**Kick-off: six-axis welding robot arm for reinforcement cages**

Precast-concrete plants still fix the cross wires of their cages by hand. They want a floor-standing arm with a head that lays wire across an upright cage and welds each crossing. They run two shifts with their own fitters, not robot specialists. They will also hang other tools on the arm.

What we have to meet:

- 300 a year.
- 150 kg payload at a tool flange to ISO 9409-1 with a 160 mm hole circle. Reach is 3.2 m from the first axis to the wrist centre.
- Axis speeds, from the floor up: 100, 90, 90, 170, 120 and 190°/s. The first axis turns ±170°.
- The head lays, welds and cuts 4 mm annealed wire at 0.4 m/s or more, within 1 mm of its place. The cage can be reached from one side only.
- At most 2,000 kg, with whatever it stands on, in a floor area of 1.25 by 1.2 m. A cable cover 70 mm high and 780 mm wide runs under it and stays.
- Supplies come from cabinets nearby: 400 V drives, 500 V for welding, 6 bar air and cooling water. All must unplug at the arm.
- The hall is full of weld fume, spatter and concrete dust.
- ISO 10218-1 applies, with mechanical stops on the first three axes. The arm holds its position when power fails, and a fitter can free each axis by hand. It still knows its position after 12 months without power.
- Works cost for arm and head, without cabinets: €48,000.

We machine, fabricate, mould, harden, coat and assemble in house. Foundries, forges, extruders, gear grinders, and drive, electronics and cable suppliers all quote to us regularly.

Please come back with a layout, the drive sizing and a list of what still needs testing.

## Design

## What 150 kg at 3.2 m asks of the shoulder

The payload weighs 150 × 9.81 = 1,472 N. Stretched out level, the flange is 3.08 m from axis 2, so the payload alone asks 4.5 kN m there. The arm's own weight asks more than that again. This moment decides the layout.

The links are 320 mm out to the shoulder, 1,280 mm to the elbow, then 1,592.5 mm along and 200 mm up to the wrist. The lower arm leans forward by up to 85°, so reach is 320 + 1,280 × sin 85° + √(1,592.5² + 200²) = 3,200 mm.

| Choice | Taken | Rejected, and why |
|---|---|---|
| Holding the arm up | Springs in a pivoting can behind the shoulder | A counterweight 0.6 m behind: 8,800 / (9.81 × 0.6) = 1,500 kg, far over the mass limit |
| Main links | Cored iron castings | Welded boxes: jigs, stress relief and separate hubs for every arm, against patterns shared by 300 a year |
| Wrist drives | Motors 5 and 6 in the wrist | Motors at the elbow: their shafts would fill the forearm bore that the cables need |
| Welding | Both electrodes on one side | Pincers: one jaw must reach behind the cage |

## A spring that helps only when the arm leans

Three nested springs give about 107 N/mm. They are 615 mm long when free, 466 mm with the arm upright and 230 mm at 85° forward. The pull therefore grows from 16 to 41 kN. Upright, the rod's line passes within 1 mm of axis 2 and gives no moment. At full lean its lever is 214 mm: 41 × 0.214 = 8.8 kN m.

The outer spring then sees about 860 MPa, an estimate. That is high for 52CrMoV4 at 50 HRC, so set and fatigue need testing. The model still has 42CrMo4, which must change.

The lower arm is a box of about 280 by 174 mm at its waist, with 13 mm walls. The drive's peak and the springs together put 24.8 kN m on it: 24.8e6 / 8.3e5 mm³ = 30 MPa, before rounded corners and facets are allowed for, against a yield strength of at least 250 MPa. So strength does not set this section. The open hub ends are still to be worked out.

## Six drives, three motor sizes

Cost decides here. Axes 1 to 3 share one motor. Axes 4 and 5 share another, and the same three spur stages. Cycloidal reducers are bought for axes 1, 2, 3 and 6.

| Axis | Needs | Rated / peak, N m | Bolted joint holds, N m | Motor at full speed / limit, rpm |
|---|---|---|---|---|
| 1 | No weight; payload inertia 150 × 3.4² = 1,730 kg m² | 4,780 / 11,960 | 33,900 | 3,320 / 4,200 |
| 2 | 6,360 N m (estimate) | 6,410 / 16,020 | 24,200 | 4,010 / 4,200 |
| 3 | 5,640 N m (estimate: 150 kg besides the head) | 4,900 / 11,760 | 12,900 | 3,540 / 4,200 |
| 4 | Payload up to 1,190 / 1,472 = 0.81 m off axis, less the wrist's own weight | 1,190 / 2,980 | 3,150 | 3,590 / 3,600 |
| 5 | As axis 4 | 1,190 / 2,980 | 3,150 | 2,530 / 3,600 |
| 6 | Payload up to 0.39 m off axis | 580 / 1,450 | 1,780 | 3,830 / 4,000 |

The joints hold by friction, for example 17 M16 × 95 kN × 0.12 × 0.175 m on axis 1. Pins only time them. Axis 3 has 9% in hand over its peak and axes 4 and 5 only 6%, at an assumed friction. It must be measured before release, and the peaks capped to suit. The reducers' own bearings carry axes 1, 2, 3 and 6, and their tilting loads must be agreed with the supplier. Taper bearings carry axis 4 and angular-contact bearings axis 5.

Each slow mesh has 0.05 mm of play, which makes about 0.6 mrad at the joint. The weld roller is 0.64 m from axis 5, so that is 0.4 mm at the wire, or over 0.6 mm at the loose end of the tolerance. This only works if the flanks are ground after hardening, which goes to an outside gear grinder.

## Welding a cage that has no back

A grooved copper roller lays the wire, and a sprung contact bar beside it closes the circuit. The cage itself must bear the weld force. A force sensor sits between flange and head.

A 58 mm feed roll at 165 rpm moves the wire at 0.50 m/s and pushes with 2.5 / 0.029 = 86 N. For the cut, a 32 mm cylinder at 6 bar gives 480 N. An 84 mm lever brings 480 × 84 / 8 = 5.0 kN to the edge, and the wire needs about 12.6 mm² × 300 MPa = 3.8 kN. The wire is live, so feeder and shear stand on plastic parts and insulators.

## Materials and what each process asks

| Pieces | Material | Process and shape |
|---|---|---|
| Base, frame, arms, housings, spindle, balancer can and lid, tilt body | Ductile iron | Sand cast with cores; 4 mm stock on machined faces |
| Gear, wrist and cable covers, motor cap | Aluminium A356 | Sand cast, joint face down; spares mass out on the arm |
| Gears | 16MnCr5 | Turned, hobbed, case-hardened; slow meshes ground |
| Pins, tool flange, rolls; balancer springs | 42CrMo4; 52CrMoV4 | Turned; springs hot-coiled |
| Mounting plate and blocks; panels and brackets | S235 | Flame cut and welded; laser cut, some bent |
| Cable deck | S355 | Laser cut, one bend |
| Head frame, cable post | 6061-T6 | Laser cut or turned |
| Electrodes | Copper, CuCrZr | Plasma cut or turned; plates water-cooled |
| Shear die and lever | O1 | Hardened, edges ground |
| Feeder deck, tail plate; electrode holder | Acetal; laminate | Laser cut or sawn |
| Hood, window cover | ABS | Injection moulded |

Motors, reducers, bearings, seals, sensor, transformer, cylinder and connectors are bought.

## Taking cables and hoses to the wrist

Everything plugs in at one panel low on the base's rear and rises through the hollow axis 1. The motor harness then runs inside the lower arm and the forearm bore. The cables of motor 6 cross axis 5 in an 800 mm coil, which winds up instead of twisting.

The welding bundle hangs from a boom over the forearm in a 2,190 mm loop. A thin hose purges the forearm with air, against fume.

## Building and servicing

The frame, with reducer 1, goes onto the base. Motor 1, lower arm, arm housing, forearm, locked balancer, harness, wrist and head follow. The mounting plate comes last. It cannot come first, because 24 reducer screws enter from under the base.

Each calibrated axis has a pair of gauge holes. Six buttons on the frame release the brakes one at a time.

## Against the brief

The model doesn't yet have the larger reducer and elbow that the payload needs on axis 3, nor the stronger drive on axis 2.

- **Payload: missed for continuous holding.** With 150 kg besides the head and the forearm level, axis 3 is 15% over its rating, though under half its peak. Axis 2 has under 1% in hand. Before release, axis 3 needs the reducer of axis 2, in a larger housing; its motor then gives 30 × 267 × 0.8 = 6,410 N m. The elbow has to be laid out anew for it: its carrier is 280 mm across, and the lower arm's head only 276 mm. At 85 kg instead of 55, that reducer asks 30 × 9.81 × 1.28 = 380 N m more of axis 2, which makes 6,740 N m. Axis 2 therefore needs a stronger motor too. Its reducer is rated at 7,000 N m, and must grow as well if the new housing and arm head add more than 20 kg.
- **Reach, flange:** met, 3,200 mm and a 160 mm circle.
- **Speeds:** met within the motors' limits; acceleration to be tested.
- **±170°:** met; the stop is met at about 171.6°.
- **Wire speed:** the feeder gives 0.50 m/s; weld quality at that speed, from one side, to be tested.
- **Within 1 mm:** not shown; the play and bending of all axes must be added up, then tested.
- **Mass:** met by estimate, 1,723 kg of 2,000, before the changes to axes 2 and 3.
- **Floor:** met, 1,110 by 1,080 mm. The cable cover has at least 80 mm of height and 850 mm of width.
- **Supplies unplug:** met, by sockets and push-in unions on the rear panel.
- **Dust and fume:** O-rings and purge air; to be tested.
- **Stops, brakes, hand release:** fitted; ISO 10218-1 to be tested. The brakes' torque isn't specified yet; axis 2 needs 6,740 / 267 = 25 N m. The release buttons take 24 V from the cabinet. A 7 Ah battery there must feed them when the mains fail, or nobody pinned by the arm could be freed; a brake draws at most 0.9 A, so it lasts for hours. The axis 3 stop pin may bend at the drive's peak, which spares the casting, and is then replaced; pin and horn must be sized anew for the larger drive. The axis 1 pin has no damper: at full speed the payload alone brings 0.5 × 1,730 × 1.75² = 2.6 kJ, for which pin, damper and the base's lug must be sized, with ±170° kept free.
- **12 months without power:** 7.2 Ah / 0.7 mA = 10,300 h, or 14 months; to be tested.
- **€48,000:** not costed; quotes and our own hours must be summed before release. Shared motors and gear trains, sand castings and laser-cut plate serve it.
- **Two shifts:** the life of gears, bearings and springs must be worked out from the plants' cycle.

These weak spots stay open:

- The bundle bends tightly at the ends of the wrist's range. It carries 500 V, so the controller stops the wrist before the cable bends tighter than its maker allows. Those angles are still to be measured, and no arm welds until they are set.
- With axis 6 at zero, the head's tail meets the wrist in the last 3° of downward tilt, and its nose in about the last 17° of upward tilt, so the controller must limit both; the model still allows ±130°.
- A soft cage may not bear the weld force. Can the plants brace such a cage while it is welded?
- Three heavy places in the frame have no feeder of their own. The first casting should be sectioned.

design.py (build123d, millimetres) builds the pieces and their assembly, and ends with product, the parts list, where each made piece names the folder of its shop programs. Its other words: bodies: what moves as one, the first standing still; joins: how the copies of a body hold; joints: a tree, each at 0 in the pose drawn; stops: copies that meet at the end of a range; loops: pins that close a linkage; couples: gears, screws, belts and cables; springs: their two ends; cables: drawn only; order: each copy with the way it comes from, and how far; show: about six seconds of the product at work; stands: false if it is held, hung or bolted down; mounted: what a wall, door or bench holds; along: threaded on before the wire is fixed; slings: cloth or cord fast to two bodies; yearly: how many are made in a year; spec: the ratings, loads, sizes and flows of such a product; drives: what moves each axis; tools: tool points with their payload; unit: two parts of one bought reducer or screw; harnesses: wires and cables with their ends, holds and runs, cut to length. Part 1 of 6:

FILE: design.py
"""Six-axis robot arm, 150 kg and 3.2 m, spring-balanced, with a rolling head that welds wire to reinforcement mesh."""

import math
from functools import cache
from typing import NamedTuple

from build123d import *


# ---- Axes
SHOULDER_X, SHOULDER_Z = 320, 780  # axis 2, from axis 1 and from the feet
LOWER_L, ELBOW_Z, FORE_L, FLANGE_X = 1280, 200, 1592.5, 200
POSE = (72, -4, 21, 9, 58, 0)  # from the calibration pose
RANGES = ((-170, 170), (-65, 85), (-180, 70), (-300, 300), (-130, 130), (-360, 360))
SPEEDS, PAYLOAD = (100, 90, 90, 170, 120, 190), 150

# ---- House sizes
STOCK, DRAFT = 4, 2  # on machined faces of castings; degrees
SLIP, PRESS, TIGHT, LEAD = 0.05, 0.04, 0.03, 0.8  # play of a spigot; interference of a hub, and of a bearing ring; lead-in chamfer
CLOSE, SHRINK, SHIM = 0.03, 0.08, 0.5  # play of a spigot that centres gears, in its H7 bore; interference of a shrunk hub; a preload shim, chosen at assembly
CORD, GROOVE_W, GROOVE_H = 2.5, 3, 2  # O-ring cord, squeezed by a fifth in its groove
PITCH = {3: 0.5, 4: 0.7, 5: 0.8, 6: 1, 8: 1.25, 10: 1.5, 12: 1.75, 16: 2, 20: 2.5, 24: 3}
CLEAR = {3: 3.4, 4: 4.5, 5: 5.5, 6: 6.6, 8: 9, 10: 11, 12: 13.5, 16: 17.5, 20: 22, 24: 25}
HEAD_D = {3: 5.5, 4: 7, 5: 8.5, 6: 10, 8: 13, 10: 16, 12: 18, 16: 24, 20: 30, 24: 46}  # ISO 4762; M24: over the washer
KEY_AF = {3: 2.5, 4: 3, 5: 4, 6: 5, 8: 6, 10: 8, 12: 10, 16: 14, 20: 17}
PIN_FLOAT, PIN_GRIP = 0.5, 0.02  # of a dowel in its slot, each way; interference of a diamond pin's shank, p6 in H7
DIAMONDS = {6: (5.95, 1), 8: (7.94, 1.6), 12: (11.9, 2.5)}  # diamond pins by their shank: across the head, and the width of its two lands
WAYS = {"+X": (1, 0, 0), "-X": (-1, 0, 0), "+Y": (0, 1, 0), "-Y": (0, -1, 0), "+Z": (0, 0, 1), "-Z": (0, 0, -1)}
CENTRE = ((0, 0),)
UP = (Align.CENTER, Align.CENTER, Align.MIN)
CUT = Mode.SUBTRACT


def facing(way, x=0, y=0, z=0, turn=0):
    """The plane through a point whose normal looks that way, turned about it."""
    plane = Plane((x, y, z), x_dir=WAYS["+Y" if way[1] == "X" else "+X"], z_dir=WAYS[way])
    return Plane(plane.location * Rot(0, 0, turn))


def polar(r, angle, about=(0, 0)):
    return about[0] + r * math.cos(math.radians(angle)), about[1] + r * math.sin(math.radians(angle))


def ring(d, count, first=0, about=(0, 0)):
    return tuple(polar(d / 2, first + 360 * k / count, about) for k in range(count))


def corners(w, h, x=0, y=0):
    return tuple((x + u * w / 2, y + v * h / 2) for u, v in ((1, 1), (-1, 1), (-1, -1), (1, -1)))


def oblong(w, h, r, x=0, y=0):
    """A rounded rectangle, as the circles (x, y, radius) that its outline wraps."""
    return tuple((*p, r) for p in corners(w - 2 * r, h - 2 * r, x, y))


def inset(circles, by):
    return tuple((x, y, r - by) for x, y, r in circles)


def outline(circles):
    """The face that a taut band wraps round circles, given anticlockwise."""
    with BuildSketch() as sketch:
        if len(circles) == 1:
            with Locations(circles[0][:2]):
                Circle(circles[0][2])
        else:
            pairs = list(zip(circles, circles[1:] + circles[:1]))
            out = [math.degrees(math.atan2(b[1] - a[1], b[0] - a[0]) - math.acos((a[2] - b[2]) / math.dist(a[:2], b[:2]))) for a, b in pairs]
            with BuildLine():
                for k, (a, b) in enumerate(pairs):
                    middle = out[k - 1] + (out[k] - out[k - 1]) % 360 / 2
                    ThreePointArc(*(polar(a[2], angle, a) for angle in (out[k - 1], middle, out[k])))
                    Line(polar(a[2], out[k], a), polar(b[2], out[k], b))
            make_face()
    face = sketch.face()
    return face if face.normal_at().Z > 0 else -face


def round_about(circles, count):
    """Points evenly spaced round an outline, starting half a step from its end in +x."""
    wire = outline(circles).outer_wire()
    x, y, r = max(circles, key=lambda c: c[0] + c[2])
    start = wire.param_at_point((x + r, y, 0))
    return tuple((round(p.X, 1), round(p.Y, 1)) for p in (wire.position_at((start + (k + 0.5) / count) % 1) for k in range(count)))


# ---- Machined features. Each lies on a plane whose normal looks out of the metal.
class Seat(NamedTuple):
    """A round face (no depth) or bore. Inside `core` the blank is open; `over` is the stock above the plane."""
    name: str
    on: Plane
    d: float
    depth: float = 0
    core: float = 0
    lead: float = 0
    over: float = STOCK + 1
    at: tuple = CENTRE

    def section(self):
        r, c = self.d / 2, self.core / 2
        mouth = [(r + self.lead, self.over), (r + self.lead, 0), (r, -self.lead)] if self.lead else [(r, self.over)]
        return [(c, self.over), *mouth, (r, -self.depth), (c, -self.depth)]


class Spigot(NamedTuple):
    """A pilot that stands `depth` above its shoulder, which is cleared out to `outer`."""
    name: str
    on: Plane
    d: float
    depth: float
    outer: float
    at: tuple = CENTRE

    def section(self):
        r = self.d / 2
        return [(r - LEAD, STOCK + 1), (self.outer / 2, STOCK + 1), (self.outer / 2, -self.depth), (r, -self.depth), (r, -LEAD), (r - LEAD, 0)]


class BackFace(NamedTuple):
    """A face that looks away, `depth` under the plane: behind a bore of diameter `core`, or behind a flange down to that diameter."""
    name: str
    on: Plane
    d: float
    core: float
    depth: float
    flange: bool = False
    width: float = 8
    at: tuple = CENTRE

    def section(self):
        c = self.core / 2 if self.flange else 0
        return [(c, -self.depth), (self.d / 2, -self.depth), (self.d / 2, -self.depth - self.width), (c, -self.depth - self.width)]


class BackChamfer(NamedTuple):
    """A 30 degree lead-in for an O-ring, `width` a side, at the far end of a bore that is `depth` long."""
    name: str
    on: Plane
    d: float
    depth: float
    width: float = 1
    at: tuple = CENTRE

    def section(self):
        r = self.d / 2
        return [(r - 1, -self.depth), (r + self.width, -self.depth), (r - 1, (self.width + 1) * math.sqrt(3) - self.depth)]


class Channel(NamedTuple):
    """A flat-bottomed ring, `w` wide on the circle `d`."""
    name: str
    on: Plane
    d: float
    w: float
    depth: float
    at: tuple = CENTRE

    def section(self):
        return sleeve(self.d - self.w, self.d + self.w, -self.depth, 0.5)


class Flat(NamedTuple):
    """An open joint face, w by h."""
    name: str
    on: Plane
    w: float
    h: float
    at: tuple = CENTRE


class Groove(NamedTuple):
    """For an O-ring in a joint face, along the rim of `path`."""
    name: str
    on: Plane
    path: Face
    at: tuple = CENTRE


class Slot(NamedTuple):
    """A reamed hole `w` across, milled longer by PIN_FLOAT each way along the plane's x."""
    name: str
    on: Plane
    w: float
    depth: float
    at: tuple = CENTRE


class Holes(NamedTuple):
    """kind: drill, ream, flat (a counterbore) or tap. `depth` is that of the full diameter or thread."""
    name: str
    on: Plane
    at: tuple
    d: float
    depth: float
    kind: str = "drill"
    through: bool = False
    over: float = 0.5
    fine: float = 0

    @property
    def pitch(self):
        return self.fine or PITCH[self.d]

    @property
    def drill(self):
        return {"tap": lambda: round(self.d - self.pitch + 0.01, 1), "ream": lambda: self.d - (0.2 if self.d <= 13 else 0.5)}.get(self.kind, lambda: self.d)()

    @property
    def drilled(self):
        return self.depth + (2 * self.pitch if self.kind == "tap" else 0.5 if self.kind == "ream" else 0)

    def section(self):
        r, c = self.d / 2, self.drill / 2
        if self.through or self.kind == "flat":
            return [(0, self.over), (r, self.over), (r, -self.depth), (0, -self.depth)]
        if self.kind == "tap":
            return [(0, self.over), (r, self.over), (r, -self.depth), (c, -self.depth), (c, -self.drilled), (0, -self.drilled - 0.6 * c)]
        return [(0, self.over), (r, self.over), (r, -self.drilled), (0, -self.drilled - 0.6 * r)]

    def from_behind(self):
        return flipped(self, -self.depth)


def flipped(feature, offset=0):
    """The same points, on the plane at that offset that looks the other way."""
    on = feature.on.offset(offset)
    return feature._replace(on=Plane(on.origin, x_dir=on.x_dir, z_dir=-on.z_dir), at=tuple((x, -y) for x, y in feature.at))


def carried(plane, *features):
    """Features of a unit, in the coordinates of the link that carries the unit on that plane."""
    return [f._replace(on=Plane(plane.location * f.on.location)) for f in features]


class Bolts(NamedTuple):
    """Screws across a joint face, whose normal looks toward their heads; `sink` is the counterbore's depth."""
    name: str
    on: Plane
    at: tuple
    m: int
    length: int
    grip: float
    sink: float = 0
    washer: float = 0

    def clearance(self):
        return Holes(self.name, self.on.offset(self.grip), self.at, CLEAR[self.m], self.grip, through=True)

    def counterbore(self):
        return Holes(self.name, self.on.offset(self.grip + self.sink), self.at, HEAD_D[self.m] + 2, self.sink, "flat")

    def passage(self):
        return [self.counterbore(), self.clearance()] if self.sink else [self.clearance()]

    def tapped(self, wall=0):
        return Holes(self.name, self.on, self.at, self.m, wall or math.ceil(self.length - self.grip - self.washer + 1.5 * PITCH[self.m]), "tap", bool(wall))


class Dowels(NamedTuple):
    """ISO 2338 pins, two diameters long, half in each side of a joint face. A diamond pin only keeps the joint from turning about the plane's origin"""
    name: str
    on: Plane
    at: tuple
    d: int
    diamond: bool = False

    def below(self):
        return Holes(self.name, self.on, self.at, self.d, self.d + 1, "ream")

    def above(self, wall=0):
        return flipped(Holes(self.name, self.on, self.at, self.d, wall or self.d + 1, "ream", bool(wall)))

    def slot(self):
        """The first of two pins centres the joint. The second stands in a slot that points at the first"""
        holes = self.above()
        first, second = (holes.on.from_local_coords(at) for at in holes.at)
        return Slot("pin slot", Plane(second, x_dir=first - second, z_dir=holes.on.z_dir), holes.d, holes.depth)


class Sheet(NamedTuple):
    """A blank: corners (x, y, radius), holes (x, y, d), windows (x, y, w, h, radius), and bends (x, degrees) across it, of radius t."""
    t: float
    rim: tuple
    holes: tuple = ()
    windows: tuple = ()
    bends: tuple = ()
    k: float = 0.38
    cutouts: tuple = ()  # windows given by their corners

    def allowance(self, angle):
        return math.radians(abs(angle)) * self.t * (1 + self.k)

    @property
    def bend_start(self):
        return self.bends[0][0] - self.allowance(self.bends[0][1]) / 2


def sized(points, d):
    return tuple((x, y, d) for x, y in points)


# ---- Bought drives. A motor's flange face and a reducer's output face lie on z = 0, the body toward +z.
class Servo(NamedTuple):
    side: int
    corner: int  # across the flange's corners
    spigot: int
    length: int
    shaft: int
    reach: int  # of the shaft
    sockets: int  # their height
    proud: int  # and how far they stand out
    plugs: tuple  # for power, resolver and brake
    mouths: tuple  # their sockets' radii
    bolts: Bolts


class Reducer(NamedTuple):
    od: int
    pilot: int
    back: int
    carrier: int
    neck: int  # where the flange begins
    length: int
    motor_z: int
    motor: Servo
    case: Bolts
    output: Bolts
    dowel: Dowels

    @property
    def seat(self):
        return self.case.on.origin.Z

    @property
    def step(self):
        return (self.seat + self.length) // 2


SPIGOT_H, SOCKET_Y = 8, 0.18  # motor pilot; sockets from the middle, in flange sides
# Standard servo flanges: hole circle 165, 145 and 115 round a spigot of 130, 110 and 95
MAIN_MOTOR = Servo(164, 202, 130, 262, 32, 58, 228, 16, ("M40 6", "M12 8", "M8 3"), (20, 8, 5), Bolts("motor screws", Plane.XY, ring(165, 4, 45), 10, 25, 14))
WRIST_MOTOR = Servo(130, 164, 110, 196, 25, 54, 165, 11, ("M17 6", "M12 8", "M8 3"), (13, 8, 5), Bolts("motor screws", Plane.XY, ring(145, 4, 45), 8, 25, 14))
FLANGE_MOTOR = Servo(100, 132, 95, 205, 19, 40, 96, 4, ("push-pull 6", "push-pull 8", "push-pull 3"), (13, 8, 5), Bolts("motor screws", Plane.XY, ring(115, 4, 45), 6, 20, 12))
SHAFT_KEY = {42: (8, 3), 32: (10, 3), 26: (8, 3), 19: (6, 2.5)}  # DIN 6885: width, height over the shaft
CENTRE_THREAD = {32: (12, 28), 19: (6, 16)}  # DIN 332: a pinion is drawn onto the shaft by it, which spares the motor's bearings
REDUCER_2 = Reducer(370, 318, 290, 280, 22, 135, 160, MAIN_MOTOR, Bolts("reducer screws", facing("-Z", z=52), ring(345, 24, 7.5), 12, 50, 30),
                    Bolts("hub screws", facing("-Z"), ring(236, 18, 10), 16, 55, 30, 4), Dowels("hub dowel", facing("-Z"), ((118, 0),), 12, diamond=True))
REDUCER_3 = Reducer(325, 274, 248, 230, 22, 120, 145, MAIN_MOTOR, Bolts("reducer screws", facing("-Z", z=50), ring(300, 20, 9), 12, 45, 28),
                    Bolts("hub screws", facing("-Z"), ring(188, 12, 15), 16, 60, 36, 4), Dowels("hub dowel", facing("-Z"), ((94, 0),), 12, diamond=True))
REDUCER_6 = Reducer(183, 148, 136, 120, 14, 62, 82, FLANGE_MOTOR, Bolts("reducer screws", facing("-Z", z=34), ring(166, 12, 15), 8, 35, 20),
                    Bolts("hub screws", facing("-Z"), ring(78, 10, 18), 10, 25, 6, 10), Dowels("hub dowel", facing("-Z"), ((20, 0),), 6, diamond=True))
# Taper plugs to DIN 906, which seal in the thread: diameter, pitch, length, socket. Each of axes 1 to 5 has two oil plugs; reducer 6 is greased for life
OIL_PLUG, HOLE_PLUG = (16, 1.5, 10, 8), (10, 1, 8, 5)
LUG_T, LOCK_WASHER = 2, (14.8, 2)  # an earth wire's ring lug; its screw's spring washer, pressed flat


def oil_ports(on, at, wall):
    return Holes("oil ports", on, at, OIL_PLUG[0], wall, "tap", True, fine=OIL_PLUG[1])


def small_ports(on, at, over=0.5):
    return Holes("ports", on, at, HOLE_PLUG[0], HOLE_PLUG[2] + 2, "tap", over=over, fine=HOLE_PLUG[1])


def gauge_hole(on):
    """Each axis has one in both its links, on the same radius. A gauge with two pins enters the pair at the axis' zero, where the resolver is calibrated"""
    return Holes("gauge hole", on, CENTRE, 6, 5, "ream", over=2)


def radial(r, angle, z):
    return Plane(Rot(0, 0, angle) * facing("+X", r, 0, z).location)


def earth_screw(on):
    """It clamps one wire's lug on bare metal, under a captive spring washer; the wire leaves along the plane's x."""
    return Bolts("earth screw", on, CENTRE, 8, 16, LUG_T, washer=LOCK_WASHER[1])


def spot_face(screw):
    return Holes("spot face", screw.on.offset(STOCK), CENTRE, 22, STOCK, "flat")


def stop_screw(on):
    """It holds a stop pin on the floor of its seat."""
    return Bolts("stop screw", on, CENTRE, 12, 160, 145, 13)


# ---- Strap brackets: a foot with two screws on z = 0, and a raised tongue along +x that a bundle is strapped to
STRAP_HOLES, STRAP_X, STRAP_Z = ((0, 0), (-20, 0)), 46, 25
STRAP = Sheet(3, ((-31, -12, 4), (78, -12, 2), (78, -17, 2), (86, -17, 2), (86, 17, 2), (78, 17, 2), (78, 12, 2), (-31, 12, 4)), sized(STRAP_HOLES, CLEAR[6]), bends=((17, 90), (36.5, -90)))


def strap_bolts(on):
    return Bolts("bracket screws", on, STRAP_HOLES, 6, 10, STRAP.t)


# ---- Mounting plate and base: x forward, z up from the feet
PLATE_T, PLATE_L, PLATE_W, PLATE_X, PLATE_R = 50, 1110, 850, -125, 5
PLATE = Sheet(PLATE_T, sized(corners(PLATE_L, PLATE_W, PLATE_X), PLATE_R))
# The plate lies on the ledges of four corner blocks, which straddle the platform's cover. Their outline: outward from the plate's edge, and up from its top
BLOCK_H, BLOCK_W, BLOCK_LEG, BLOCK_LEDGE = 160, 80, 70, 30
CORNER_BLOCK = Sheet(100, ((0, 0, 3), (0, -7 - PLATE_T, 3), (-8, -7 - PLATE_T, 3), (-8, -PLATE_T, 2), (-BLOCK_LEDGE, -PLATE_T, 3), (-BLOCK_LEDGE, -PLATE_T - BLOCK_LEDGE, 5),
                           (BLOCK_W - BLOCK_LEG, -PLATE_T - BLOCK_LEDGE, 8), (BLOCK_W - BLOCK_LEG, -BLOCK_H, 4), (BLOCK_W, -BLOCK_H, 4), (BLOCK_W, 0, 8)))
BLOCKS_ON = [facing("+X", x - CORNER_BLOCK.t / 2, y) if y > 0 else facing("-X", x + CORNER_BLOCK.t / 2, y, turn=180) for x, y in corners(PLATE_L - CORNER_BLOCK.t - 2 * PLATE_R, PLATE_W, PLATE_X)]
SIDE_LUG, SIDE_LUG_WALL, SIDE_LUG_R = (150, 100, 120), 10, 16  # box section: width, height, length
SIDE_LUGS_ON = [facing("+X", x, (PLATE_W + SIDE_LUG[0]) / 2, -SIDE_LUG[1] / 2) for x in (190, 45)]
BASE_H, BASE_DECK, BASE_REAR, FOOT_T = 200, 165, -644, 48
BELL = ((334, -STOCK), (326, 122, 30), (270, 172, 20), (268, BASE_H + STOCK))
BELL_ROOM = ((319, -STOCK - 1), (311, 116, 20), (256, BASE_DECK, 3), (214, BASE_DECK), (214, BASE_H + STOCK + 1))
FOOT, SKIRT, SKIRT_T = oblong(150, 192, 42, 361), oblong(696, 696, 150), 22
RELIEF_W, RELIEF_H = 332, 5
BASE_SIDES, BUTTRESS, BUTTRESS_Y, BUTTRESS_H, SILL_H = (0, 90, 270), (110, 104, 30, 290), 128, 128, 66
SILL_X, BASE_WALL = 342, 15  # a sill's face; buttresses and sills are cored to one wall
KNOB_RING, KNOB_R, KNOB_Z, KNOB_H = ring(560, 24, 7.5), 21, 134, 54
TUNNEL_W, TUNNEL_H, TUNNEL_WALL, PANEL_Z = 310, 176, 13, 88
PANEL_ON, PANEL_WINDOW = facing("-X", BASE_REAR, 0, PANEL_Z), oblong(236, 104, 12)
DRAIN_ON, DRAIN_D = facing("+X", 312, 0, 160), 25
STOP_R, STOP_D, STOP_BORE, STOP_TOP, STOP_SEAT, STOP_LUG_Z = 292, 40, 40.2, 336, 42, 250
FOOT_BOLTS = Bolts("foot bolts", Plane.XY, ring(800, 4, 37.5) + ring(800, 4, 52.5), 24, 100, FOOT_T, STOCK)
FOOT_DOWELS = Dowels("guide pins", Plane.XY, ring(740, 2, 45), 12)
PANEL_BOLTS = Bolts("panel screws", PANEL_ON, corners(262, 130) + corners(90, 130), 6, 16, 5)
BASE_STRAPS = [facing("-Z", -410, y, 146) for y in (36, -36)]
BASE_EARTHS = [earth_screw(facing("-X", -530, y, 124, 90)) for y in (-100, 100, 75)]  # for the motors' feed, the welding feed and the frame's bond, on bosses behind the panel's window
POWER_AT, WELD_AT, SIGNAL_AT, M12_AT, WATER_AT, AIR_AT = (-49, -24), (44, 0), ((-76, 26),), ((80, 30), (104, 30)), ((88, -4), (88, -32)), ((-44, 28), (-20, 28), (4, 28))
HEAVY_W, SOCKET_IN, WATER_UNION, AIR_UNION = 36, 14, 20, 16
# Heavy-duty housings, size 24B with six modules and size 10B with three: the place on the panel, the insert's length, and the span of the fixing holes
POWER_SOCKET, WELD_SOCKET = (facing("+Z", *POWER_AT, PANEL_BOLTS.grip, 90), 112, 130), (facing("+Z", *WELD_AT, PANEL_BOLTS.grip), 66, 83)
HEAVY_BOLTS = [Bolts("socket screws", on, corners(32, span), 4, 10, 4) for on, _, span in (POWER_SOCKET, WELD_SOCKET)]
PANEL = Sheet(PANEL_BOLTS.grip, sized(corners(286, 154), 12), sized(PANEL_BOLTS.at, CLEAR[6]), ((*POWER_AT, POWER_SOCKET[1] + 2, HEAVY_W + 2, 2), (*WELD_AT, HEAVY_W + 2, WELD_SOCKET[1] + 2, 2)))
GAUGE_1 = 135  # degrees from the front

# ---- Axis 1: a hollow cycloidal reducer, whose case is the drum between base and frame
R1_OD, R1_SEAL, R1_PILOT, R1_CARRIER, R1_BORE, R1_LOW, R1_TOP, R1_FACE = 524, 454, 440, 408, 114, 170, 266, 276
R1_MODULE, R1_PINION, R1_WHEEL, R1_RATIO, R1_GEAR_Z, R1_GEAR_W = 2.5, 24, 104, 46, 248, 24
SEAL_W, SEAL_H, SEAL_Z = 6, 8, 264  # face seal, in a groove of the case
MOTOR_1_Y, FLOOR_Z = R1_MODULE * (R1_PINION + R1_WHEEL) / 2, 318
MOTOR_1_ON = facing("+Z", 0, MOTOR_1_Y, FLOOR_Z, 90)
R1_CASE_BOLTS = Bolts("reducer screws", facing("-Z", z=BASE_H), ring(484, 24, 7.5), 12, 55, 32, STOCK)
R1_OUT_BOLTS = Bolts("carrier screws", facing("-Z", z=R1_FACE), ring(350, 20, -90)[2:-1], 16, 90, 66, 40)
R1_DOWEL = Dowels("carrier dowel", R1_OUT_BOLTS.on, (polar(175, 9),), 12, diamond=True)
R1_GROOVE = Groove("seal round the screws", R1_OUT_BOLTS.on, SlotArc(ThreePointArc(*R1_OUT_BOLTS.at[::8]), 26).face())
R1_HUB_GROOVE = Groove("seal round the cable tube", R1_OUT_BOLTS.on, outline(((0, 0, 66.25),)))
PINION_BORE = MAIN_MOTOR.shaft - PRESS
PINION_1 = ((PINION_BORE / 2, 0), (R1_MODULE * (R1_PINION + 2) / 2, 0), (R1_MODULE * (R1_PINION + 2) / 2, R1_GEAR_W), (25, R1_GEAR_W), (25, 52),
            (PINION_BORE / 2 + LEAD, 52), (PINION_BORE / 2, 52 - LEAD))
TUBE_1_D, TUBE_1_COLLAR = 112, 124
TUBE_1 = ((54, -110), (TUBE_1_D / 2 - 0.1, -110), (TUBE_1_D / 2 - 0.1, 0), (TUBE_1_COLLAR / 2 - 0.2, 0), (TUBE_1_COLLAR / 2 - 0.2, 5), (TUBE_1_D / 2 - 0.1, 5),
          (TUBE_1_D / 2 - 0.1, 54), (54, 54), (51, 48), (51, -104))

# ---- Frame: x toward axis 2, z up from the feet
TUB_R, TUB_LOW, TUB_TOP, TUB_WALL = 265, 273, 402, 16
CHEEK_ROWS = ((300, 100, 236, -50, 104), (400, 100, 298, -46, 136), (500, 102, 382, -30, 146), (600, 110, 470, -17, 138), (690, 140, 502, -14, 76), (770, 165, 485, -13, 60))  # z, x0, x1, y0, y1
CHEEK_WALL, CHEEK_ROOM_TOP = 17, 640
DRUM_2 = ((201, -STOCK), (199, 42, 20), (162, 112, 16))  # radius, height over the reducer's seat
AXIS_2_ON = facing("+Y", SHOULDER_X, -72, SHOULDER_Z, 180)
PIVOT_X, PIVOT_Y, PIVOT_Z, EAR_FACE = -349, -194, 638, 226  # the balancer's trunnions; the ears' outer faces from its middle
# The tub flares at its rear into the balancer's cradle, whose near wall sweeps up into an ear. Rows: z, and the circles (x, y, radius) that the outline wraps, with the tub's own in the cradle
CRADLE = ((TUB_LOW, (-188, 9, 80), (-118, -146, 80)), (305, (-201, 9, 74), (-138, -169, 72)), (338, (-221, 9, 63), (-173, -203, 59)), (370, (-248, 9, 48), (-221, -247, 43)), (TUB_TOP, (-279, 9, 32), (-272, -298, 26)))
CRADLE_POCKET = ((FLOOR_Z + 8, (-122, -140, 44)), (365, (-186, -210, 30)), (TUB_TOP + 1, (-244, -258, 14)))
NEAR_EAR = ((TUB_TOP, (-272, -298, 25), (-24, -263, 6)), (420, (-297, -321, 25), (-98, -297, 10)), (445, (-323, -345, 24), (-152, -325, 14)), (480, (-350, -368, 23), (-200, -355, 18)), (550, (-390, -392, 22), (-258, -391, 20)),
            (600, (-402, -396, 21), (-286, -396, 21)), (PIVOT_Z, (-404, -397, 21), (-294, -397, 21)))
FAR_EAR = ((300, -246, -116, -12, 30), (400, -302, -150, -12, 30), (470, -360, -196, -12, 30), (550, -412, -246, -12, 30), (PIVOT_Z, -425, -273, -12, 30))
# A buttress rises from the tub's rim along the cheek's front edge, to a ledge under the lower arm
CHEEK_BUTTRESS = ((372, (236, 10, 26), (234, -88, 9)), (430, (306, 8, 32), (303, -106, 17)), (500, (385, 6, 34), (392, -122, 27)), (550, (438, 4, 36), (450, -130, 37)), (595, (468, 4, 38), (480, -134, 44)))
BAY_X, BAY_Y, BAY_Z, BAY_W, BAY_H = 246, 164, 528, 252, 190  # the boards' bay
BAY_ON = facing("+Y", BAY_X, BAY_Y, BAY_Z)
BAY_OPENING = oblong(BAY_W - 44, BAY_H - 44, 20)
BAY_BOLTS = Bolts("cover screws", BAY_ON, corners(BAY_W - 30, BAY_H - 30) + corners(76, BAY_H - 16) + ring(BAY_W - 16, 2), 6, 12, 3)
BAY_GROOVE = Groove("seal groove", BAY_ON, outline(inset(BAY_OPENING, -6)))
GROMMET_ON, GROMMET_D, GROMMET_T = facing("-Y", 236, -40, 528), 50, 8
SHELF_ON = facing("+Z", 112, -180, TUB_TOP + 4, -66)
FRAME_STRAPS = [Plane(SHELF_ON.location * Pos(10, y)) for y in (32, -32)] + [facing("-X", 98, 40, 628)]
FRAME_OIL = oil_ports(AXIS_2_ON.offset(164), ring(272, 2, 90), 26)  # at the top and the bottom of the oil room
LEVEL_PORT = oil_ports(facing("+Z", z=FLOOR_Z - 4), ((-80, 45),), FLOOR_Z - 4 - R1_FACE)  # axis 1 is filled from its drain until the oil, seen here, covers the centre gear
FRAME_EARTHS = [earth_screw(facing("-Y", x, -50, z, 180)) for x, z in ((215, 445), (204, 476))]
CHEEK_PORTS = small_ports(facing("-Y", y=-42), ((160, 470), (290, 470)))
STOP_BOLT = stop_screw(facing("-Z", STOP_R, 0, STOP_TOP + STOP_SEAT))
DAMPER_D, DAMPER_L, DAMPER_Z = 60, 50, 72  # on the stop pin of axis 3
# Axis 2 ends on two buffers just beyond its range. Backward, one on a horn of the lower arm meets a lug of the frame; forward, the arm's front face lands on one on the frame's ledge.
# The drive's peak puts 65 kN on the first and 90 kN on the second
STOP_2_R, STOP_2_Y, HORN_LEAN, HORN_SPREAD, OVERTRAVEL = 248, -20, 10, 28, 2  # the middle of a buffer's face; degrees from the arm to the horn, and from there to each face
STOP_BUFFER, LEDGE_BUFFER = (80, 60, 12, 20), (80, 20, 12, 20)  # diameter, height, thread, its length
LEDGE_ON = facing("+Z", *CHEEK_BUTTRESS[-1][2][:2], CHEEK_BUTTRESS[-1][0])
STOP_LUG, STOP_LUG_Y = ((STOP_2_R + 34, 8, 8), (STOP_2_R + 26, 32, 16), (176, 52, 52)), (-60, 34)  # along its face from axis 2, and behind that face
EAR_HOLES = ((-336, 548), (-306, 548), (-318, 488), (-288, 488))

# ---- Boards and buttons, on the inside of the bay's cover
BOARD_T, STANDOFF_H = 1.6, 20
MEASURING_BOARD, MEASURING_AT = (140, 76), (-20, 27)
RELEASE_BOARD, RELEASE_AT = (170, 50), (0, -40)
BOARD_EDGE, BOARD_HOLE = 5, 3.2
BUTTONS, BUTTON_M, BUTTON_PINS, PIN_HOLE = tuple((24 * k - 60, -12) for k in range(6)), 12, 5.08, 1.4
BUTTON_PITCH, BUTTON_NECK, GUARD_H = 0.75, 7, 16  # the buttons come through the cover on their board; each nut is a guard that stands 6 mm over its button
BATTERY_AT, BATTERY = (74, 27), (36, 56, 20)


def board_holes(size, at=(0, 0)):
    return corners(size[0] - 2 * BOARD_EDGE, size[1] - 2 * BOARD_EDGE, *at)


STANDOFFS = board_holes(MEASURING_BOARD, MEASURING_AT) + board_holes(RELEASE_BOARD, RELEASE_AT)
BUTTONS_AT = tuple((x + RELEASE_AT[0], y + RELEASE_AT[1]) for x, y in BUTTONS)
BOARD_BOLTS = flipped(Bolts("board screws", Plane.XY, STANDOFFS, 3, 8, BOARD_T), -STANDOFF_H)
BATTERY_BOLTS = flipped(Bolts("battery screws", Plane.XY, ring(68, 2, 90, BATTERY_AT), 3, 8, 5))
BAY_COVER = Sheet(BAY_BOLTS.grip, sized(corners(BAY_W - 2, BAY_H - 2), 22), sized(BAY_BOLTS.at, CLEAR[6]))

# ---- Lower arm: z from axis 2 to axis 3
ARM_ROWS = ((0, -165, 165, -322, -80), (110, -150, 171, -312, -80), (240, -116, 176, -270, -78), (380, -112, 172, -251, -78), (550, -118, 162, -255, -81),
            (750, -130, 150, -280, -104), (940, -134, 146, -314, -144), (1110, -136, 141, -332, -165), (LOWER_L, -138, 138, -336, -168))  # z, x0, x1, y0, y1
ARM_WALL, ARM_EDGE, ARM_FLAT, ARM_ROOF = 13, 24, 0.25, 24  # wall; corner radius; half the outer flat, in widths; fall of the facets beside it
HUB_2_ON, HUB_3_ON = facing("+Y", 0, -72, 0, 180), facing("+Y", 0, -168, LOWER_L)
HUBS = ((HUB_2_ON, REDUCER_2, 146), (HUB_3_ON, REDUCER_3, 119))  # with the mouth's radius
HUB_PILOT, HUB_JACKS = 6, ring(52, 4, 45) + ring(88, 2)
CRANK_X, CRANK_Z, CLEVIS_GAP, CLEVIS_T, CLEVIS_BORE = -215, -46, 56, 27, 42
CLEVIS = ((CRANK_X, CRANK_Z, 42), (-110, -12, 74))
EYE_PIN_ON = facing("-Y", CRANK_X, PIVOT_Y - CLEVIS_GAP / 2 - CLEVIS_T + 3, CRANK_Z)
EYE_PIN_BOLTS, EYE_PIN_HEAD = Bolts("pin screws", Plane.XY, ring(56, 2, 90), 6, 16, 6), 68
EYE_BOLT = Bolts("sleeve screw", facing("+Z", z=-90), CENTRE, 10, 100, 86, 10)  # it draws a sleeve in the far ear against the bearing, and that against the pin's shoulder
ARM_STRAPS = [facing("+Y", x, -243, 256, -90) for x in (60, -25)] + [facing("+Y", x, -302, 1024, 90) for x in (55, -25)]
ARM_STRAP_BOLTS = Bolts("bracket screws", facing("-Z"), STRAP_HOLES, 6, 25, 17, 13)
CLINCH_D = 8.7  # the shank of a self-clinching nut M6
ARM_SPARES = [Holes("spare holes", facing("-Y", 0, y, z), tuple((x, 0) for x in xs), 8, 18, "tap", True, 3) for xs, y, z in (((-44, -14), -255, 550), ((37,), -280, 750), ((15,), -325, 1024))]
ARM_PAD, ARM_PAD_ON = (26, 52), facing("+X", 144, -292, 1160)
BUFFER_ON, BUFFER = facing("+X", 160, -140, 685), (50, 20, 10, 14)  # diameter, height, thread, its length
HORN_ON = facing("+Y", y=ARM_ROWS[2][4] - ARM_WALL + 2, turn=HORN_LEAN - 90)  # its x points away from axis 2
HORN_H, HORN_WALL, HORN_RIB = STOP_2_Y + STOP_BUFFER[0] / 2 + 4 - HORN_ON.origin.Y, 16, (24, 50)  # a rib across the arm's inside takes its moment
HORN_END = Flat("end of the horn", facing("+Y", 48, HORN_ON.origin.Y + HORN_H, STOP_2_R), 170, 104)
HORN_FLANKS = [Plane(Rot(0, HORN_LEAN + side * HORN_SPREAD, 0) * facing(way, 0, STOP_2_Y, STOP_2_R).offset(-STOP_BUFFER[1]).location) for way, side in (("-X", -1), ("+X", 1))]
STOP_BUFFER_ON = HORN_FLANKS[0]
ARM_EARTHS = [earth_screw(facing("-Y", x, -211, LOWER_L + 50, -90)) for x in (-18, 18)]

# ---- Balancer: x from the trunnions toward the rod's eye
CAN_REAR, CAN_SEAT, CAN_NOSE, CAN_BORE, CAN_BOSS = -135, 355, 390, 145, 179
CAN = ((174, CAN_REAR - STOCK), (174, -84, 6), (166, -76, 6), (166, 296, 6), (172, 304, 6), (172, 350, 14), (140, 377, 14), (88, 380, 5), (85, CAN_NOSE + STOCK))
LID = ((0, 14), (102, 12, 6), (112, -STOCK), (174, -STOCK), (173, 14, 4), (119, 14, 3), (116, 22, 3), (0, 23))
LID_BOLTS = Bolts("lid screws", facing("-X", CAN_REAR), ring(320, 8, 22.5), 8, 25, 11, 5)
# The rod's eye swings on a sealed spherical roller bearing, greased for life; its static rating of 85 kN is twice the pull at full lean
EYE_BEARING, EYE_CIRCLIP = (35, 72, 28), (75, 2.5, 2.65)  # bore, outside, width; DIN 472: groove, thickness, the groove's width
EYE_R, EYE_T, EYE_SHOULDER, EYE_WAIST = 48, 40, 65, 48
STUD_M, STUD_PITCH, STUD_L, STUD_RELIEF = 27, 2, 42, (24, 5)  # ISO 4395; tightened to 400 N m, so that the shoulder stays shut under twice the pull
WRAPPED_BUSH_BORE = 50  # shaft diameter
WRAPPED_BUSH_OD = 55  # housing bore
WRAPPED_BUSH_L = 40  # length
WRAPPED_BUSH_WALL = 2.5  # wall thickness
WRAPPED_BUSH_CH = 1  # length of the 20 degree lead-in outside
ROD_D, ROD_L, BUSH_D, GUIDE_X, EYE_NECK = WRAPPED_BUSH_BORE, 508, WRAPPED_BUSH_OD, 300, 52
PISTON_T, PISTON_BACK, SPRING_SEAT, SPRING_FREE = 25, -35, -15, 615  # from the rod's end
# Outside, wire, active coils. Each is wound against the next; together 107 N/mm, 16 kN with the arm upright and 41 kN at full lean
SPRINGS = ((282, 26, 5.25), (222, 21, 7), (172, 16, 9))
PISTON = ((CLEAR[20] / 2, -PISTON_T), (20, -PISTON_T), (20, PISTON_BACK), (136, PISTON_BACK), (138, PISTON_BACK + 2), (138, SPRING_SEAT), (69, SPRING_SEAT), (69, 5), (66, 8),
          (ROD_D / 2 + 1, 8), (ROD_D / 2 + 0.1, 7), (ROD_D / 2 + 0.1, 0), (CLEAR[20] / 2, 0))
PISTON_BOLT = Bolts("piston screw", facing("-Z"), CENTRE, 20, 60, PISTON_T)
PIVOT_SINK = 8
PIVOT_ON = [facing(way, y=side * (CAN_BOSS - PIVOT_SINK)) for way, side in (("-Y", -1), ("+Y", 1))]
PIVOT_L = EAR_FACE - CAN_BOSS + PIVOT_SINK + 0.2
PIVOT_BOLT = Bolts("trunnion screw", Plane.XY, CENTRE, 16, 70, 48)
WIPER_BOLTS = Bolts("wiper screws", facing("+X", CAN_NOSE), ring(130, 4, 45), 6, 12, 5, 7)
WIPER_T, WIPER_SEAL = WIPER_BOLTS.grip + WIPER_BOLTS.sink, (ROD_D, 62, 7)

# ---- Three spur stages, the same on axes 4 and 5: z out from the output wheel's inner face
# Module, pinion, wheel; from the motor on. With a load factor of 1.3 the last stage has 1,350 MPa on its flanks at rated torque, and 820 MPa in its roots at the peak
STAGES = ((2, 14, 72), (2.5, 13, 73), (4, 13, 57))
SHIFT, BACKLASH, FINE_BACKLASH = 0.3, 0.04, 0.025  # a tooth's share of the play in a motor's mesh, and in the two slow meshes, whose flanks a gear grinder finishes after hardening
# Nothing is set at assembly: the centres are bored to 0.015 in one set-up. Each slow mesh then has 0.05 mm of play, give or take 0.035, and the joint 2 arcminutes
GEAR_MOTOR, GEAR_FLOOR, GEAR_LOW, GEAR_HIGH, GEAR_JOINT = -26, -4, -2, 50, 52  # motor face, case floor, the shafts' shoulders, cover joint
FIRST_W, SECOND_W, OUTPUT_W, FIRST_Z, SECOND_Z = 20, 17, 32, 6, 33
JOURNAL_D, FIRST_SEAT, SECOND_SEAT, KEY_L, KEY_H, HOLLOW_D = 20 + TIGHT, 26, 42, 14, 7, 60  # shrunk on, the second wheel holds 950 N m without its key; the peak is 700
WHEEL_PILOT, WHEEL_PILOT_H = 68, 5
SMALL_TAPER, REAR_TAPER, FRONT_TAPER = (20, 47, 15.25, 14, 12), (120, 165, 29, 29, 23), (140, 190, 32, 32, 25)  # bore, outside, width, cone, cup: 30204, 32924, 32928
TILT_BEARING, TILT_SEAL, FRONT_SEAL, REAR_SEAL = (120, 150, 16), (120, 140, 7), (170, 200, 15), (HOLLOW_D, 80, 8)
# Fifteen screws of class 12.9, at 80 N m on degreased faces. With the least preload of 38 kN and a friction of 0.12 they hold 3,150 N m; the dowel only times the wheel
WHEEL_PCD, WHEEL_PLACES, WHEEL_WEB = 92, 16, 15
WHEEL_RING = ring(WHEEL_PCD, WHEEL_PLACES)
WHEEL_DOWEL, WHEEL_BOLTS = Dowels("wheel dowel", Plane.XY, WHEEL_RING[:1], 8, diamond=True), Bolts("wheel screws", Plane.XY, WHEEL_RING[1:], 10, 35, WHEEL_WEB)
WHEEL_GROOVE = Groove("seal groove", facing("-Z"), outline(((0, 0, 37.25),)))
COVER_T, COVER_H = 10, 21  # flange, crown
SPANS = [m * (a + b) / 2 for m, a, b in STAGES]


def gear_centres(*angles):
    """Third pinion, second pinion and motor, each at its angle from the shaft before."""
    third = polar(SPANS[2], angles[0])
    second = polar(SPANS[1], angles[1], third)
    return third, second, polar(SPANS[0], angles[2], second)


def cup_seats(on, angles, depth, over):
    at = tuple((x, y * on.z_dir.Z) for x, y in gear_centres(*angles)[:2])
    return [Seat("cup seats", on, SMALL_TAPER[1] - TIGHT, depth, lead=LEAD, over=over, at=at), Seat("cage relief", on.offset(-depth), SMALL_TAPER[1] - 7, 1.5, over=0.5, at=at)]


def cover_groove(circles):
    return Groove("seal groove", facing("-Z", z=GEAR_JOINT), outline(tuple((x, -y, r) for x, y, r in circles[::-1])))


# ---- Arm housing: x along the forearm, from axis 3
AXIS_3_ON = facing("+Y", y=HUB_3_ON.origin.Y)
DRUM_3 = ((172, -STOCK), (170, 40, 16), (142, 92, 14), (104, 92), (103, 99))
TRAIN_4_ON, TRAIN_4_WAYS, SOCKETS_4 = facing("-X", -120, 0, ELBOW_Z), (-12, 32, -74), 90
TRAIN_4 = gear_centres(*TRAIN_4_WAYS)
CASE_4 = ((0, 0, 150), (*TRAIN_4[2], 102), (*TRAIN_4[1], 110))
COVER_4_BOLTS = Bolts("cover screws", facing("+Z", z=GEAR_JOINT), round_about(inset(CASE_4, 11), 16), 6, 20, 8, 3)
COVER_4_DOWELS = Dowels("cover dowels", COVER_4_BOLTS.on, round_about(inset(CASE_4, 11), 2), 6)
COVER_4_GROOVE = cover_groove(inset(CASE_4, 17.5))
COVER_4_OIL = oil_ports(facing("+Z", z=GEAR_JOINT + COVER_H), ((28, 82), (28, -82)), COVER_H)
HOUSING_W, HOUSING_LOW, HOUSING_TOP, HOUSING_FRONT, HOUSING_NOSE, HOUSING_WALL = 256, 104, 330, 122, 147, 14
FRONT_BEARING_X, NOSE_R = 96, 119
HOUSING_OIL = oil_ports(AXIS_3_ON.offset(142), (polar(116, 90), polar(116, 170)), 19)
STOP_3_AT = polar(213, 35)  # its damper meets the lower arm's front or rear edge just beyond each end of the range
STOP_3_BOLT = stop_screw(facing("-Y", STOP_3_AT[0], AXIS_3_ON.origin.Y + REDUCER_3.seat, STOP_3_AT[1]))
STOP_3_HORN = ((8, 6, 48), (-84, 76, 38))  # from the pin; thickest where the pin presses, so that the pin bends before the casting breaks
TOP_ON, HATCH = facing("+Z", z=HOUSING_TOP), oblong(120, 68, 24, 10)
HATCH_GROOVE = Groove("seal groove", TOP_ON, outline(inset(HATCH, -6)))
DECK_BOLTS = Bolts("deck screws", TOP_ON, corners(160, 150, 12), 8, 20, 6)
DECK_ON = facing("+Z", z=HOUSING_TOP, turn=-90)  # the deck's x runs toward the near side, its y forward
DECK = Sheet(DECK_BOLTS.grip, ((-196, -86, 12), (112, -86, 12), (112, 170, 20), (150, 200, 20), (320, 200, 20), (500, 176, 14), (500, 230, 14), (410, 290, 20), (150, 290, 20), (120, 310, 12), (40, 310, 12), (-112, 176, 20), (-196, 176, 12)),
             sized(((-y, x) for x, y in DECK_BOLTS.at), CLEAR[8]), bends=((280, -90),))
WING_Y = -DECK.bend_start - 2 * DECK.t  # outer face of the deck's wing
DECK_STRAPS = [facing("-Y", 260, WING_Y, 200, 66), facing("-Y", 222, WING_Y, 268, 84), facing("+Z", 136, -30, HOUSING_TOP + DECK.t, 100), facing("+Z", -20, 168, HOUSING_TOP + DECK.t, 180)]
DECK_EARTH = earth_screw(facing("+Z", 262, -215, HOUSING_TOP + DECK.t, -90))
HOOD_ON, HOOD, HOOD_H, HOOD_EDGE, HOOD_WALL, HOOD_DRAFT, ARCH_W, ARCH_H, WELL_R = TOP_ON.offset(DECK.t), oblong(244, 216, 36, 70), 80, 20, 3, 6, 60, 69, 6
HOOD_BOLTS = Bolts("hood screws", TOP_ON, corners(70, 100, 25), 6, 16, DECK.t + HOOD_WALL, washer=1)
SLEEVE_D = 8  # flanged steel sleeves take the screws' force through the plastic covers
BOOM_D, BOOM_WALL, BOOM_L = 20, 2.5, 780
# The post is built up: four pillars carry a plate, two slit clamps and a second plate with a guide eye. Four screws hold the stack, and two of them draw the slits shut on the boom
POST_ON, BOOM_Z, POST_L, POST_W, PILLAR_SPAN = facing("+Z", 272, -80, HOUSING_TOP + DECK.t), 84, 80, 60, 44
CLAMP_H, CLAMP_SLIT, PILLARS = 40, 2, corners(PILLAR_SPAN, PILLAR_SPAN)
POST_PLATE = Sheet(8, sized(corners(POST_L, POST_W), 6), sized(PILLARS, CLEAR[6]))
BOOM_CLAMP = Sheet(15, sized(corners(POST_W, CLAMP_H), 2), sized(CENTRE, BOOM_D), ((POST_W / 2, 0, POST_W, CLAMP_SLIT, 0.5),))
PILLAR_D, PILLAR_H = 16, BOOM_Z - CLAMP_H / 2 - POST_PLATE.t
POST_BOLTS = Bolts("post screws", facing("-Z"), PILLARS, 6, 20, DECK.t)
BOOM_BOLTS = Bolts("clamp screws", facing("+Z", z=PILLAR_H), PILLARS, 6, 70, CLAMP_H + 2 * POST_PLATE.t)
BOOM_CAP_D, BOOM_CAP_L = 36, 20  # a cap guards the boom's tip, and the purge hose is strapped to it
BOOM_CAP_BOLT = Bolts("clamp screw", facing("-Y", 0, -BOOM_CAP_D / 2, -BOOM_CAP_L / 2), CENTRE, 6, 20, 0, washer=20 - (BOOM_CAP_D - BOOM_D) / 2)  # its tip bears on the boom

# ---- Forearm: x along axis 4, from over axis 3
JOINT_X = (172, 677, 1062.5)

FORE_FLANGE, FORE_PILOT, FORE_PILOT_H, FORE_GRIP = 113, 170, 6, 20
FORE_BOLTS = [Bolts("flange screws", facing(way, x), ring(204, 12, 15), 10, 35, FORE_GRIP) for way, x in zip(("+X", "-X", "-X"), JOINT_X)]
FORE_DOWELS = [Dowels("flange dowel", b.on, ((102, 0),), 8, diamond=True) for b in FORE_BOLTS]
TUBE_R, EXTENSION_R, FORE_BORE, FORE_WALL = 93, 86, 72, 12
WINDOW_X, WINDOW_L, WINDOW_W, WINDOW_LAP, WINDOW_T = 433, 116, 72, 14, HOOD_WALL
FORE_STRAP = facing("-Y", 926, 70)  # 1.3 m of cable behind it take the twist of axis 4
FORE_STRAP_BOLTS = ARM_STRAP_BOLTS._replace(grip=EXTENSION_R - FORE_STRAP.origin.Y, sink=0)
PURGE_PORT = small_ports(facing("+Y", 958, EXTENSION_R), CENTRE)._replace(depth=EXTENSION_R - FORE_BORE + 0.5, through=True)
WINDOW_BOLTS = Bolts("cover screws", facing("-Y", WINDOW_X, -TUBE_R), ring(148, 2), 6, 12, WINDOW_T, washer=HOOD_BOLTS.washer)

# ---- Wrist: x along axis 4, from axis 5
WRIST_REAR, FORK_Y, FORK_X = JOINT_X[2] - FORE_L, 96, -224
TRAIN_5_ON, TRAIN_5_WAYS, SOCKETS_5 = facing("-Y", y=-124), (180, 180, 180), 180
TRAIN_5 = gear_centres(*TRAIN_5_WAYS)
CABLE_SIDE_ON = facing("+Y", y=124)
CASE_5, CABLE_CASE = ((0, 0, 143), (-345, 0, 86)), ((8, 0, 118), (-345, 0, 98))
NECK_ROWS = ((-494, 110, 110, 106), (-450, 124, 113, 92), (-400, 146, 117, 76), (-340, 158, 121, 66), (-270, 160, 124, 64), (-190, 160, 124, 64), (-110, 152, 106, 60))  # x, half width, half height, corner
NECK_WALL, CHEEK_RIM = 10, 22  # wall; depth of the rim that takes a cover's screws
COVER_5_BOLTS = Bolts("cover screws", COVER_4_BOLTS.on, round_about(inset(CASE_5, 10), 26), 6, 20, 8, 3)
COVER_5_DOWELS = Dowels("cover dowels", COVER_4_BOLTS.on, ((-421, 0), (133, 0)), 6)
COVER_5_GROOVE = cover_groove(inset(CASE_5, 16.5))
COVER_5_OIL = oil_ports(COVER_4_OIL.on, ((-84, 42), (-84, -42)), COVER_H)
CABLE_COVER_BOLTS = Bolts("cover screws", COVER_4_BOLTS.on, round_about(inset(CABLE_CASE, 10), 12), 6, 20, 8, 3)
CABLE_COVER_GROOVE = cover_groove(inset(CABLE_CASE, 16.5))
FLOOR_PORTS = small_ports(facing("+Z", z=GEAR_FLOOR), ((-170, 55), (-170, -55), (-110, 76), (-110, -76)))  # they hold the casting on the mill, and are plugged
SYNC_ON = Plane(Pos(CABLE_CASE[0][0], 0, 0) * Rot(0, 18, 0) * facing("+X", CABLE_CASE[0][2] + 4, 156).location)
SYNC_BOLTS = Bolts("plate screws", Plane.XY, ring(18, 2), 4, 10, 2)
SYNC_PLATE = Sheet(SYNC_BOLTS.grip, ((-24, -9, 1), (24, -9, 2), (24, 9, 2), (-24, 9, 1), (-24, 3, 0.5), (-19, 0, 0.5), (-24, -3, 0.5)), sized(SYNC_BOLTS.at, CLEAR[4]))  # its notch is the sight for counting the turns of axis 5
WRIST_STRAPS = [Plane(CABLE_SIDE_ON.location * facing("+Z", x, y, GEAR_FLOOR, turn).location) for x, y, turn in ((-225, 0, 180), (-196, 38, 12))]  # for the plugs of motor 6, and its coil

# ---- Tilt body: x along axis 6, from axis 5
TILT_R, TILT_REAR, TRUNNION_L, TRUNNION_SINK, CAP_H = 93, -84, 36, 5, 78
AXIS_6_ON = facing("-X", 178)
DRIVEN_BOLTS = Bolts("trunnion screws", facing("+Z", z=-TRUNNION_L), WHEEL_BOLTS.at, 10, 70, TRUNNION_L + WHEEL_WEB)
# The cables of motor 6 leave the idle trunnion in a coil round axis 5. Its inner end is strapped to the flag of a bracket under two of that trunnion's eight screws
COIL_TURN, (COIL_FOOT_X, COIL_HOLE_Y) = 225, polar(WHEEL_PCD / 2, 360 / WHEEL_PLACES)
COIL_ON = facing("+Z", *polar(COIL_FOOT_X, COIL_TURN), turn=COIL_TURN)
COIL_BRACKET = Sheet(3, ((-9, -27, 4), (9, -27, 4), (9, -7, 1), (69, -7, 3), (69, 24, 1), (72, 24, 1), (72, 29, 2), (54, 29, 2), (54, 24, 1), (57, 24, 1), (57, 7, 3), (9, 7, 1), (9, 27, 4), (-9, 27, 4)),
                     sized(ring(2 * COIL_HOLE_Y, 2, 90), CLEAR[10]), bends=((14, 90),))
IDLE_RING = ring(WHEEL_PCD, WHEEL_PLACES // 2, COIL_TURN - 360 / WHEEL_PLACES)
IDLE_BOLTS = DRIVEN_BOLTS._replace(at=IDLE_RING[2:], length=55, grip=TRUNNION_L)
COIL_BOLTS = IDLE_BOLTS._replace(at=IDLE_RING[:2], washer=COIL_BRACKET.t)
TRUNNION_DOWEL = WHEEL_DOWEL._replace(on=DRIVEN_BOLTS.on)
TRUNNION_GROOVE = Groove("seal groove", DRIVEN_BOLTS.on, outline(((0, 0, 55.25),)))
CAP_BOLTS = Bolts("cap screws", facing("-X", TILT_REAR), corners(146, 60), 6, 20, 8, 3)
CAP = oblong(168, 168, 50)
TILT_SYNC_ON = facing("+Z", 34, 22, -TILT_REAR, 180)  # a second notched plate, the sight for axis 6
# Tool flange to ISO 9409-1-160-11-M12
TOOL_D, TOOL_T, TOOL_RECESS, TOOL_RECESS_H, TOOL_RING = 200, 26, 100, 6, ring(160, 12)

# ---- Welding head: x toward the work, z up to the flange's face
ADAPTER_T, SENSOR_D, SENSOR_T, COUPLING_T, SPINE_T = 22, 156, 46, 40, 12
SPINE_Z = -ADAPTER_T - SENSOR_T - COUPLING_T
ADAPTER_BOLTS = Bolts("flange screws", facing("-Z"), TOOL_RING[1::2], 12, 25, 9, 13)
ADAPTER_DOWEL = Dowels("flange dowel", ADAPTER_BOLTS.on, TOOL_RING[:1], 12, diamond=True)
SENSOR_BOLTS = Bolts("sensor screws", facing("-Z", z=-ADAPTER_T), ring(118, 6), 8, 45, 33, 13)
COUPLING_BOLTS = Bolts("coupling screws", facing("-Z", z=-ADAPTER_T - SENSOR_T), ring(76, 6), 8, 65, COUPLING_T + SPINE_T)
SENSOR_DOWEL, COUPLING_DOWEL = Dowels("sensor dowel", SENSOR_BOLTS.on, (polar(59, 90),), 8, diamond=True), Dowels("coupling dowel", COUPLING_BOLTS.on, (polar(38, 90),), 8, diamond=True)
SPINE_DOWELS = Dowels("spine dowels", facing("-Z", z=SPINE_Z), ring(140, 2), 8)
HEAD_W, HEAD_REAR, HEAD_FRONT, HEAD_LOW, SIDE_T = 104, -268, 428, -246, 8
SPINE_REAR, HEAD_TIP, HEAD_STEP = -100, 464, -225
SPINE = Sheet(SPINE_T, sized(corners(HEAD_FRONT - SPINE_REAR, HEAD_W, (HEAD_FRONT + SPINE_REAR) / 2), 3), sized(COUPLING_BOLTS.at, CLEAR[8]))
SPINE_SCREWS = tuple((x, SPINE_Z - SPINE_T / 2) for x in (-88, -40, 120, 230, 350, 410))
TRANSFORMER_X, TRANSFORMER_Z, TRANSFORMER_SCREWS = (-42, 220), (-226, -124), ((-33, -150), (114, -150), (106, -214))
INSULATORS, INSULATOR_D, INSULATOR_H = ((358, -155), (404, -152), (400, -200)), 30, 30
SIDE_ON = facing("-Y", y=-HEAD_W / 2)
BAR_T, BAR_Y = 15, HEAD_W / 2 - INSULATOR_H  # the copper plates: the roller arm lies inside -BAR_Y, the contact bar outside BAR_Y
LINK_Z, LINK_W, LINK_FOOT, LINK_LEG = -175, 48, ring(24, 2, 90, (9, 0)), ring(24, 2, 90, (86, 0))
LINK = Sheet(6, sized(corners(96, LINK_W, 48), 3), sized(LINK_LEG, CLEAR[8]), bends=((28, 90),))
PAD_Y = BAR_Y + LINK.bend_start + 2 * LINK.t
LINK_ON, SHUNT_ON = (facing("+X", TRANSFORMER_X[1], side * PAD_Y, LINK_Z, turn) for side, turn in ((-1, 0), (1, 180)))
LINK_SCREWS = tuple((TRANSFORMER_X[1] + 2 * LINK.t + x - LINK.bend_start - LINK.allowance(90), LINK_Z + y) for x, y in LINK_LEG)
# The secondary gives 4.5 kA in pulses. A braided shunt takes it past the contact bar's pivot. A disc spring presses the roller on a silver-graphite ring, 5.5 A/mm2 in a pulse,
# and a plastic bush keeps the current out of each bore
SHUNT_T, SHUNT_SCREWS, CONTACT_RING = 8, ring(24, 2, 90, (390, LINK_Z)), (36, 3)
SHUNT_WAY = ((TRANSFORMER_X[1] + SHUNT_T / 2, PAD_Y), (TRANSFORMER_X[1] + SHUNT_T / 2, 16), (250, 16), (274, 35), (298, 16), (350, 16), (370, BAR_Y - SHUNT_T / 2), (399, BAR_Y - SHUNT_T / 2))
ROLLER_AT, ROLLER_D, ROLLER_W, ROLLER_GROOVE, AXLE_D, WIRE_D, WIRE_Z = (472, -215), 40, BAR_T - CONTACT_RING[1], 1, 16, 4, -236
AXLE_BUSH, GUIDE_BUSH, BUSH_WALL, THRUST_T, DISC_H = (AXLE_D, 12), (12, 9), 1, 1, 1.1  # bore and length; thrust washer; the disc spring as fitted, 1.85 when free
WIRE_Y = 2 * BAR_T - BAR_Y - ROLLER_W / 2
LEVER_AT, LEVER_PLAY, LEVER_STOP, LEVER_SPRING = (412, -138), 2, 30, (14, 2.8, 8, 49)  # spring: outside, wire, coils, free length
LEVER_SPRING_X, LEVER_SPRING_Z = (337, 380), LINK_Z
# Both electrodes end between the side plates, but for a slim finger that steps down to the tip
ARM_REAR, ARM_TOP, BAR_REAR, BAR_LOW, BAR_TOP, FINGER_LOW, FINGER_TOP = 336, -128, LEVER_SPRING_X[1], -243, -123, ROLLER_AT[1] - CONTACT_RING[0] / 2, ROLLER_AT[1] + CONTACT_RING[0] / 2
ROLLER_ARM = Sheet(BAR_T, ((272, -198, 4), (ARM_REAR, -198, 3), (ARM_REAR, HEAD_STEP, 2), (448, HEAD_STEP, 6), (456, FINGER_LOW, 6), (490, FINGER_LOW, 16), (490, FINGER_TOP, 16), (458, FINGER_TOP, 6),
                           (446, -185, 4), (HEAD_FRONT - 2, -185, 4), (HEAD_FRONT - 2, ARM_TOP, 4), (ARM_REAR, ARM_TOP, 2), (ARM_REAR, -152, 3), (272, -152, 4)))
# The contact bar's sole stands 2 mm proud of the weld, beside the roller. A cross wire meets it on a 12 degree ramp and lifts it with 160 N; it would jam only at a friction of 0.7
SOLE_X, SOLE_Z, RAMP, RAMP_L = 497, (ROLLER_AT[1] - 6, ROLLER_AT[1] + 6), math.tan(math.radians(12)), 14
CONTACT_BAR = Sheet(BAR_T, ((BAR_REAR, -150, 6), (BAR_REAR, BAR_LOW + 8, 3), (418, BAR_LOW + 8, 3), (424, BAR_LOW, 3), (448, BAR_LOW, 3), (456, SOLE_Z[0] - RAMP_L, 6),
                            (SOLE_X - RAMP * RAMP_L, SOLE_Z[0] - RAMP_L, 3), *((SOLE_X, z, 30) for z in SOLE_Z), (SOLE_X - RAMP * RAMP_L, SOLE_Z[1] + RAMP_L, 3),
                            (HEAD_FRONT, SOLE_Z[1] + RAMP_L, 10), (HEAD_FRONT, BAR_TOP, 12), (398, BAR_TOP, 12)))
HOLDER, HOLDER_ON = (126, 100, BAR_T), facing("-Y", HEAD_FRONT - 63, HEAD_W / 2, -172)  # laminate, which carries the contact bar and insulates it
# Water runs through each copper plate by two bores from its rear edge and a plugged cross bore
ARM_WATER, ARM_CROSS = small_ports(facing("-X", ARM_REAR, BAR_T / 2 - BAR_Y), ((0, 139), (0, 213))), small_ports(facing("+Z", 382, BAR_T / 2 - BAR_Y, ARM_TOP), CENTRE)
BAR_WATER, BAR_CROSS = small_ports(facing("-X", BAR_REAR, BAR_Y + BAR_T / 2), ((0, 206), (0, 225))), small_ports(facing("-Z", 436, BAR_Y + BAR_T / 2, BAR_LOW), CENTRE)
HOSE_D, WATER_HOSE_D, FITTING_H = 8, 10, 20
COOLING_ON = [facing("+X", TRANSFORMER_X[1] + 12, y, z) for y, z in ((-14.5, -139), (-14.5, -213), (40, -213), (20, -213))]
ABUTMENT_BOLTS = Bolts("abutment screws", facing("-Y", LEVER_SPRING_X[0] - 21, BAR_Y + BAR_T, LEVER_SPRING_Z), ring(14, 2, 90), 5, 20, BAR_T - 6, 6)
ABUTMENT = Sheet(BAR_T, sized(corners(30, 30, 6), 2))
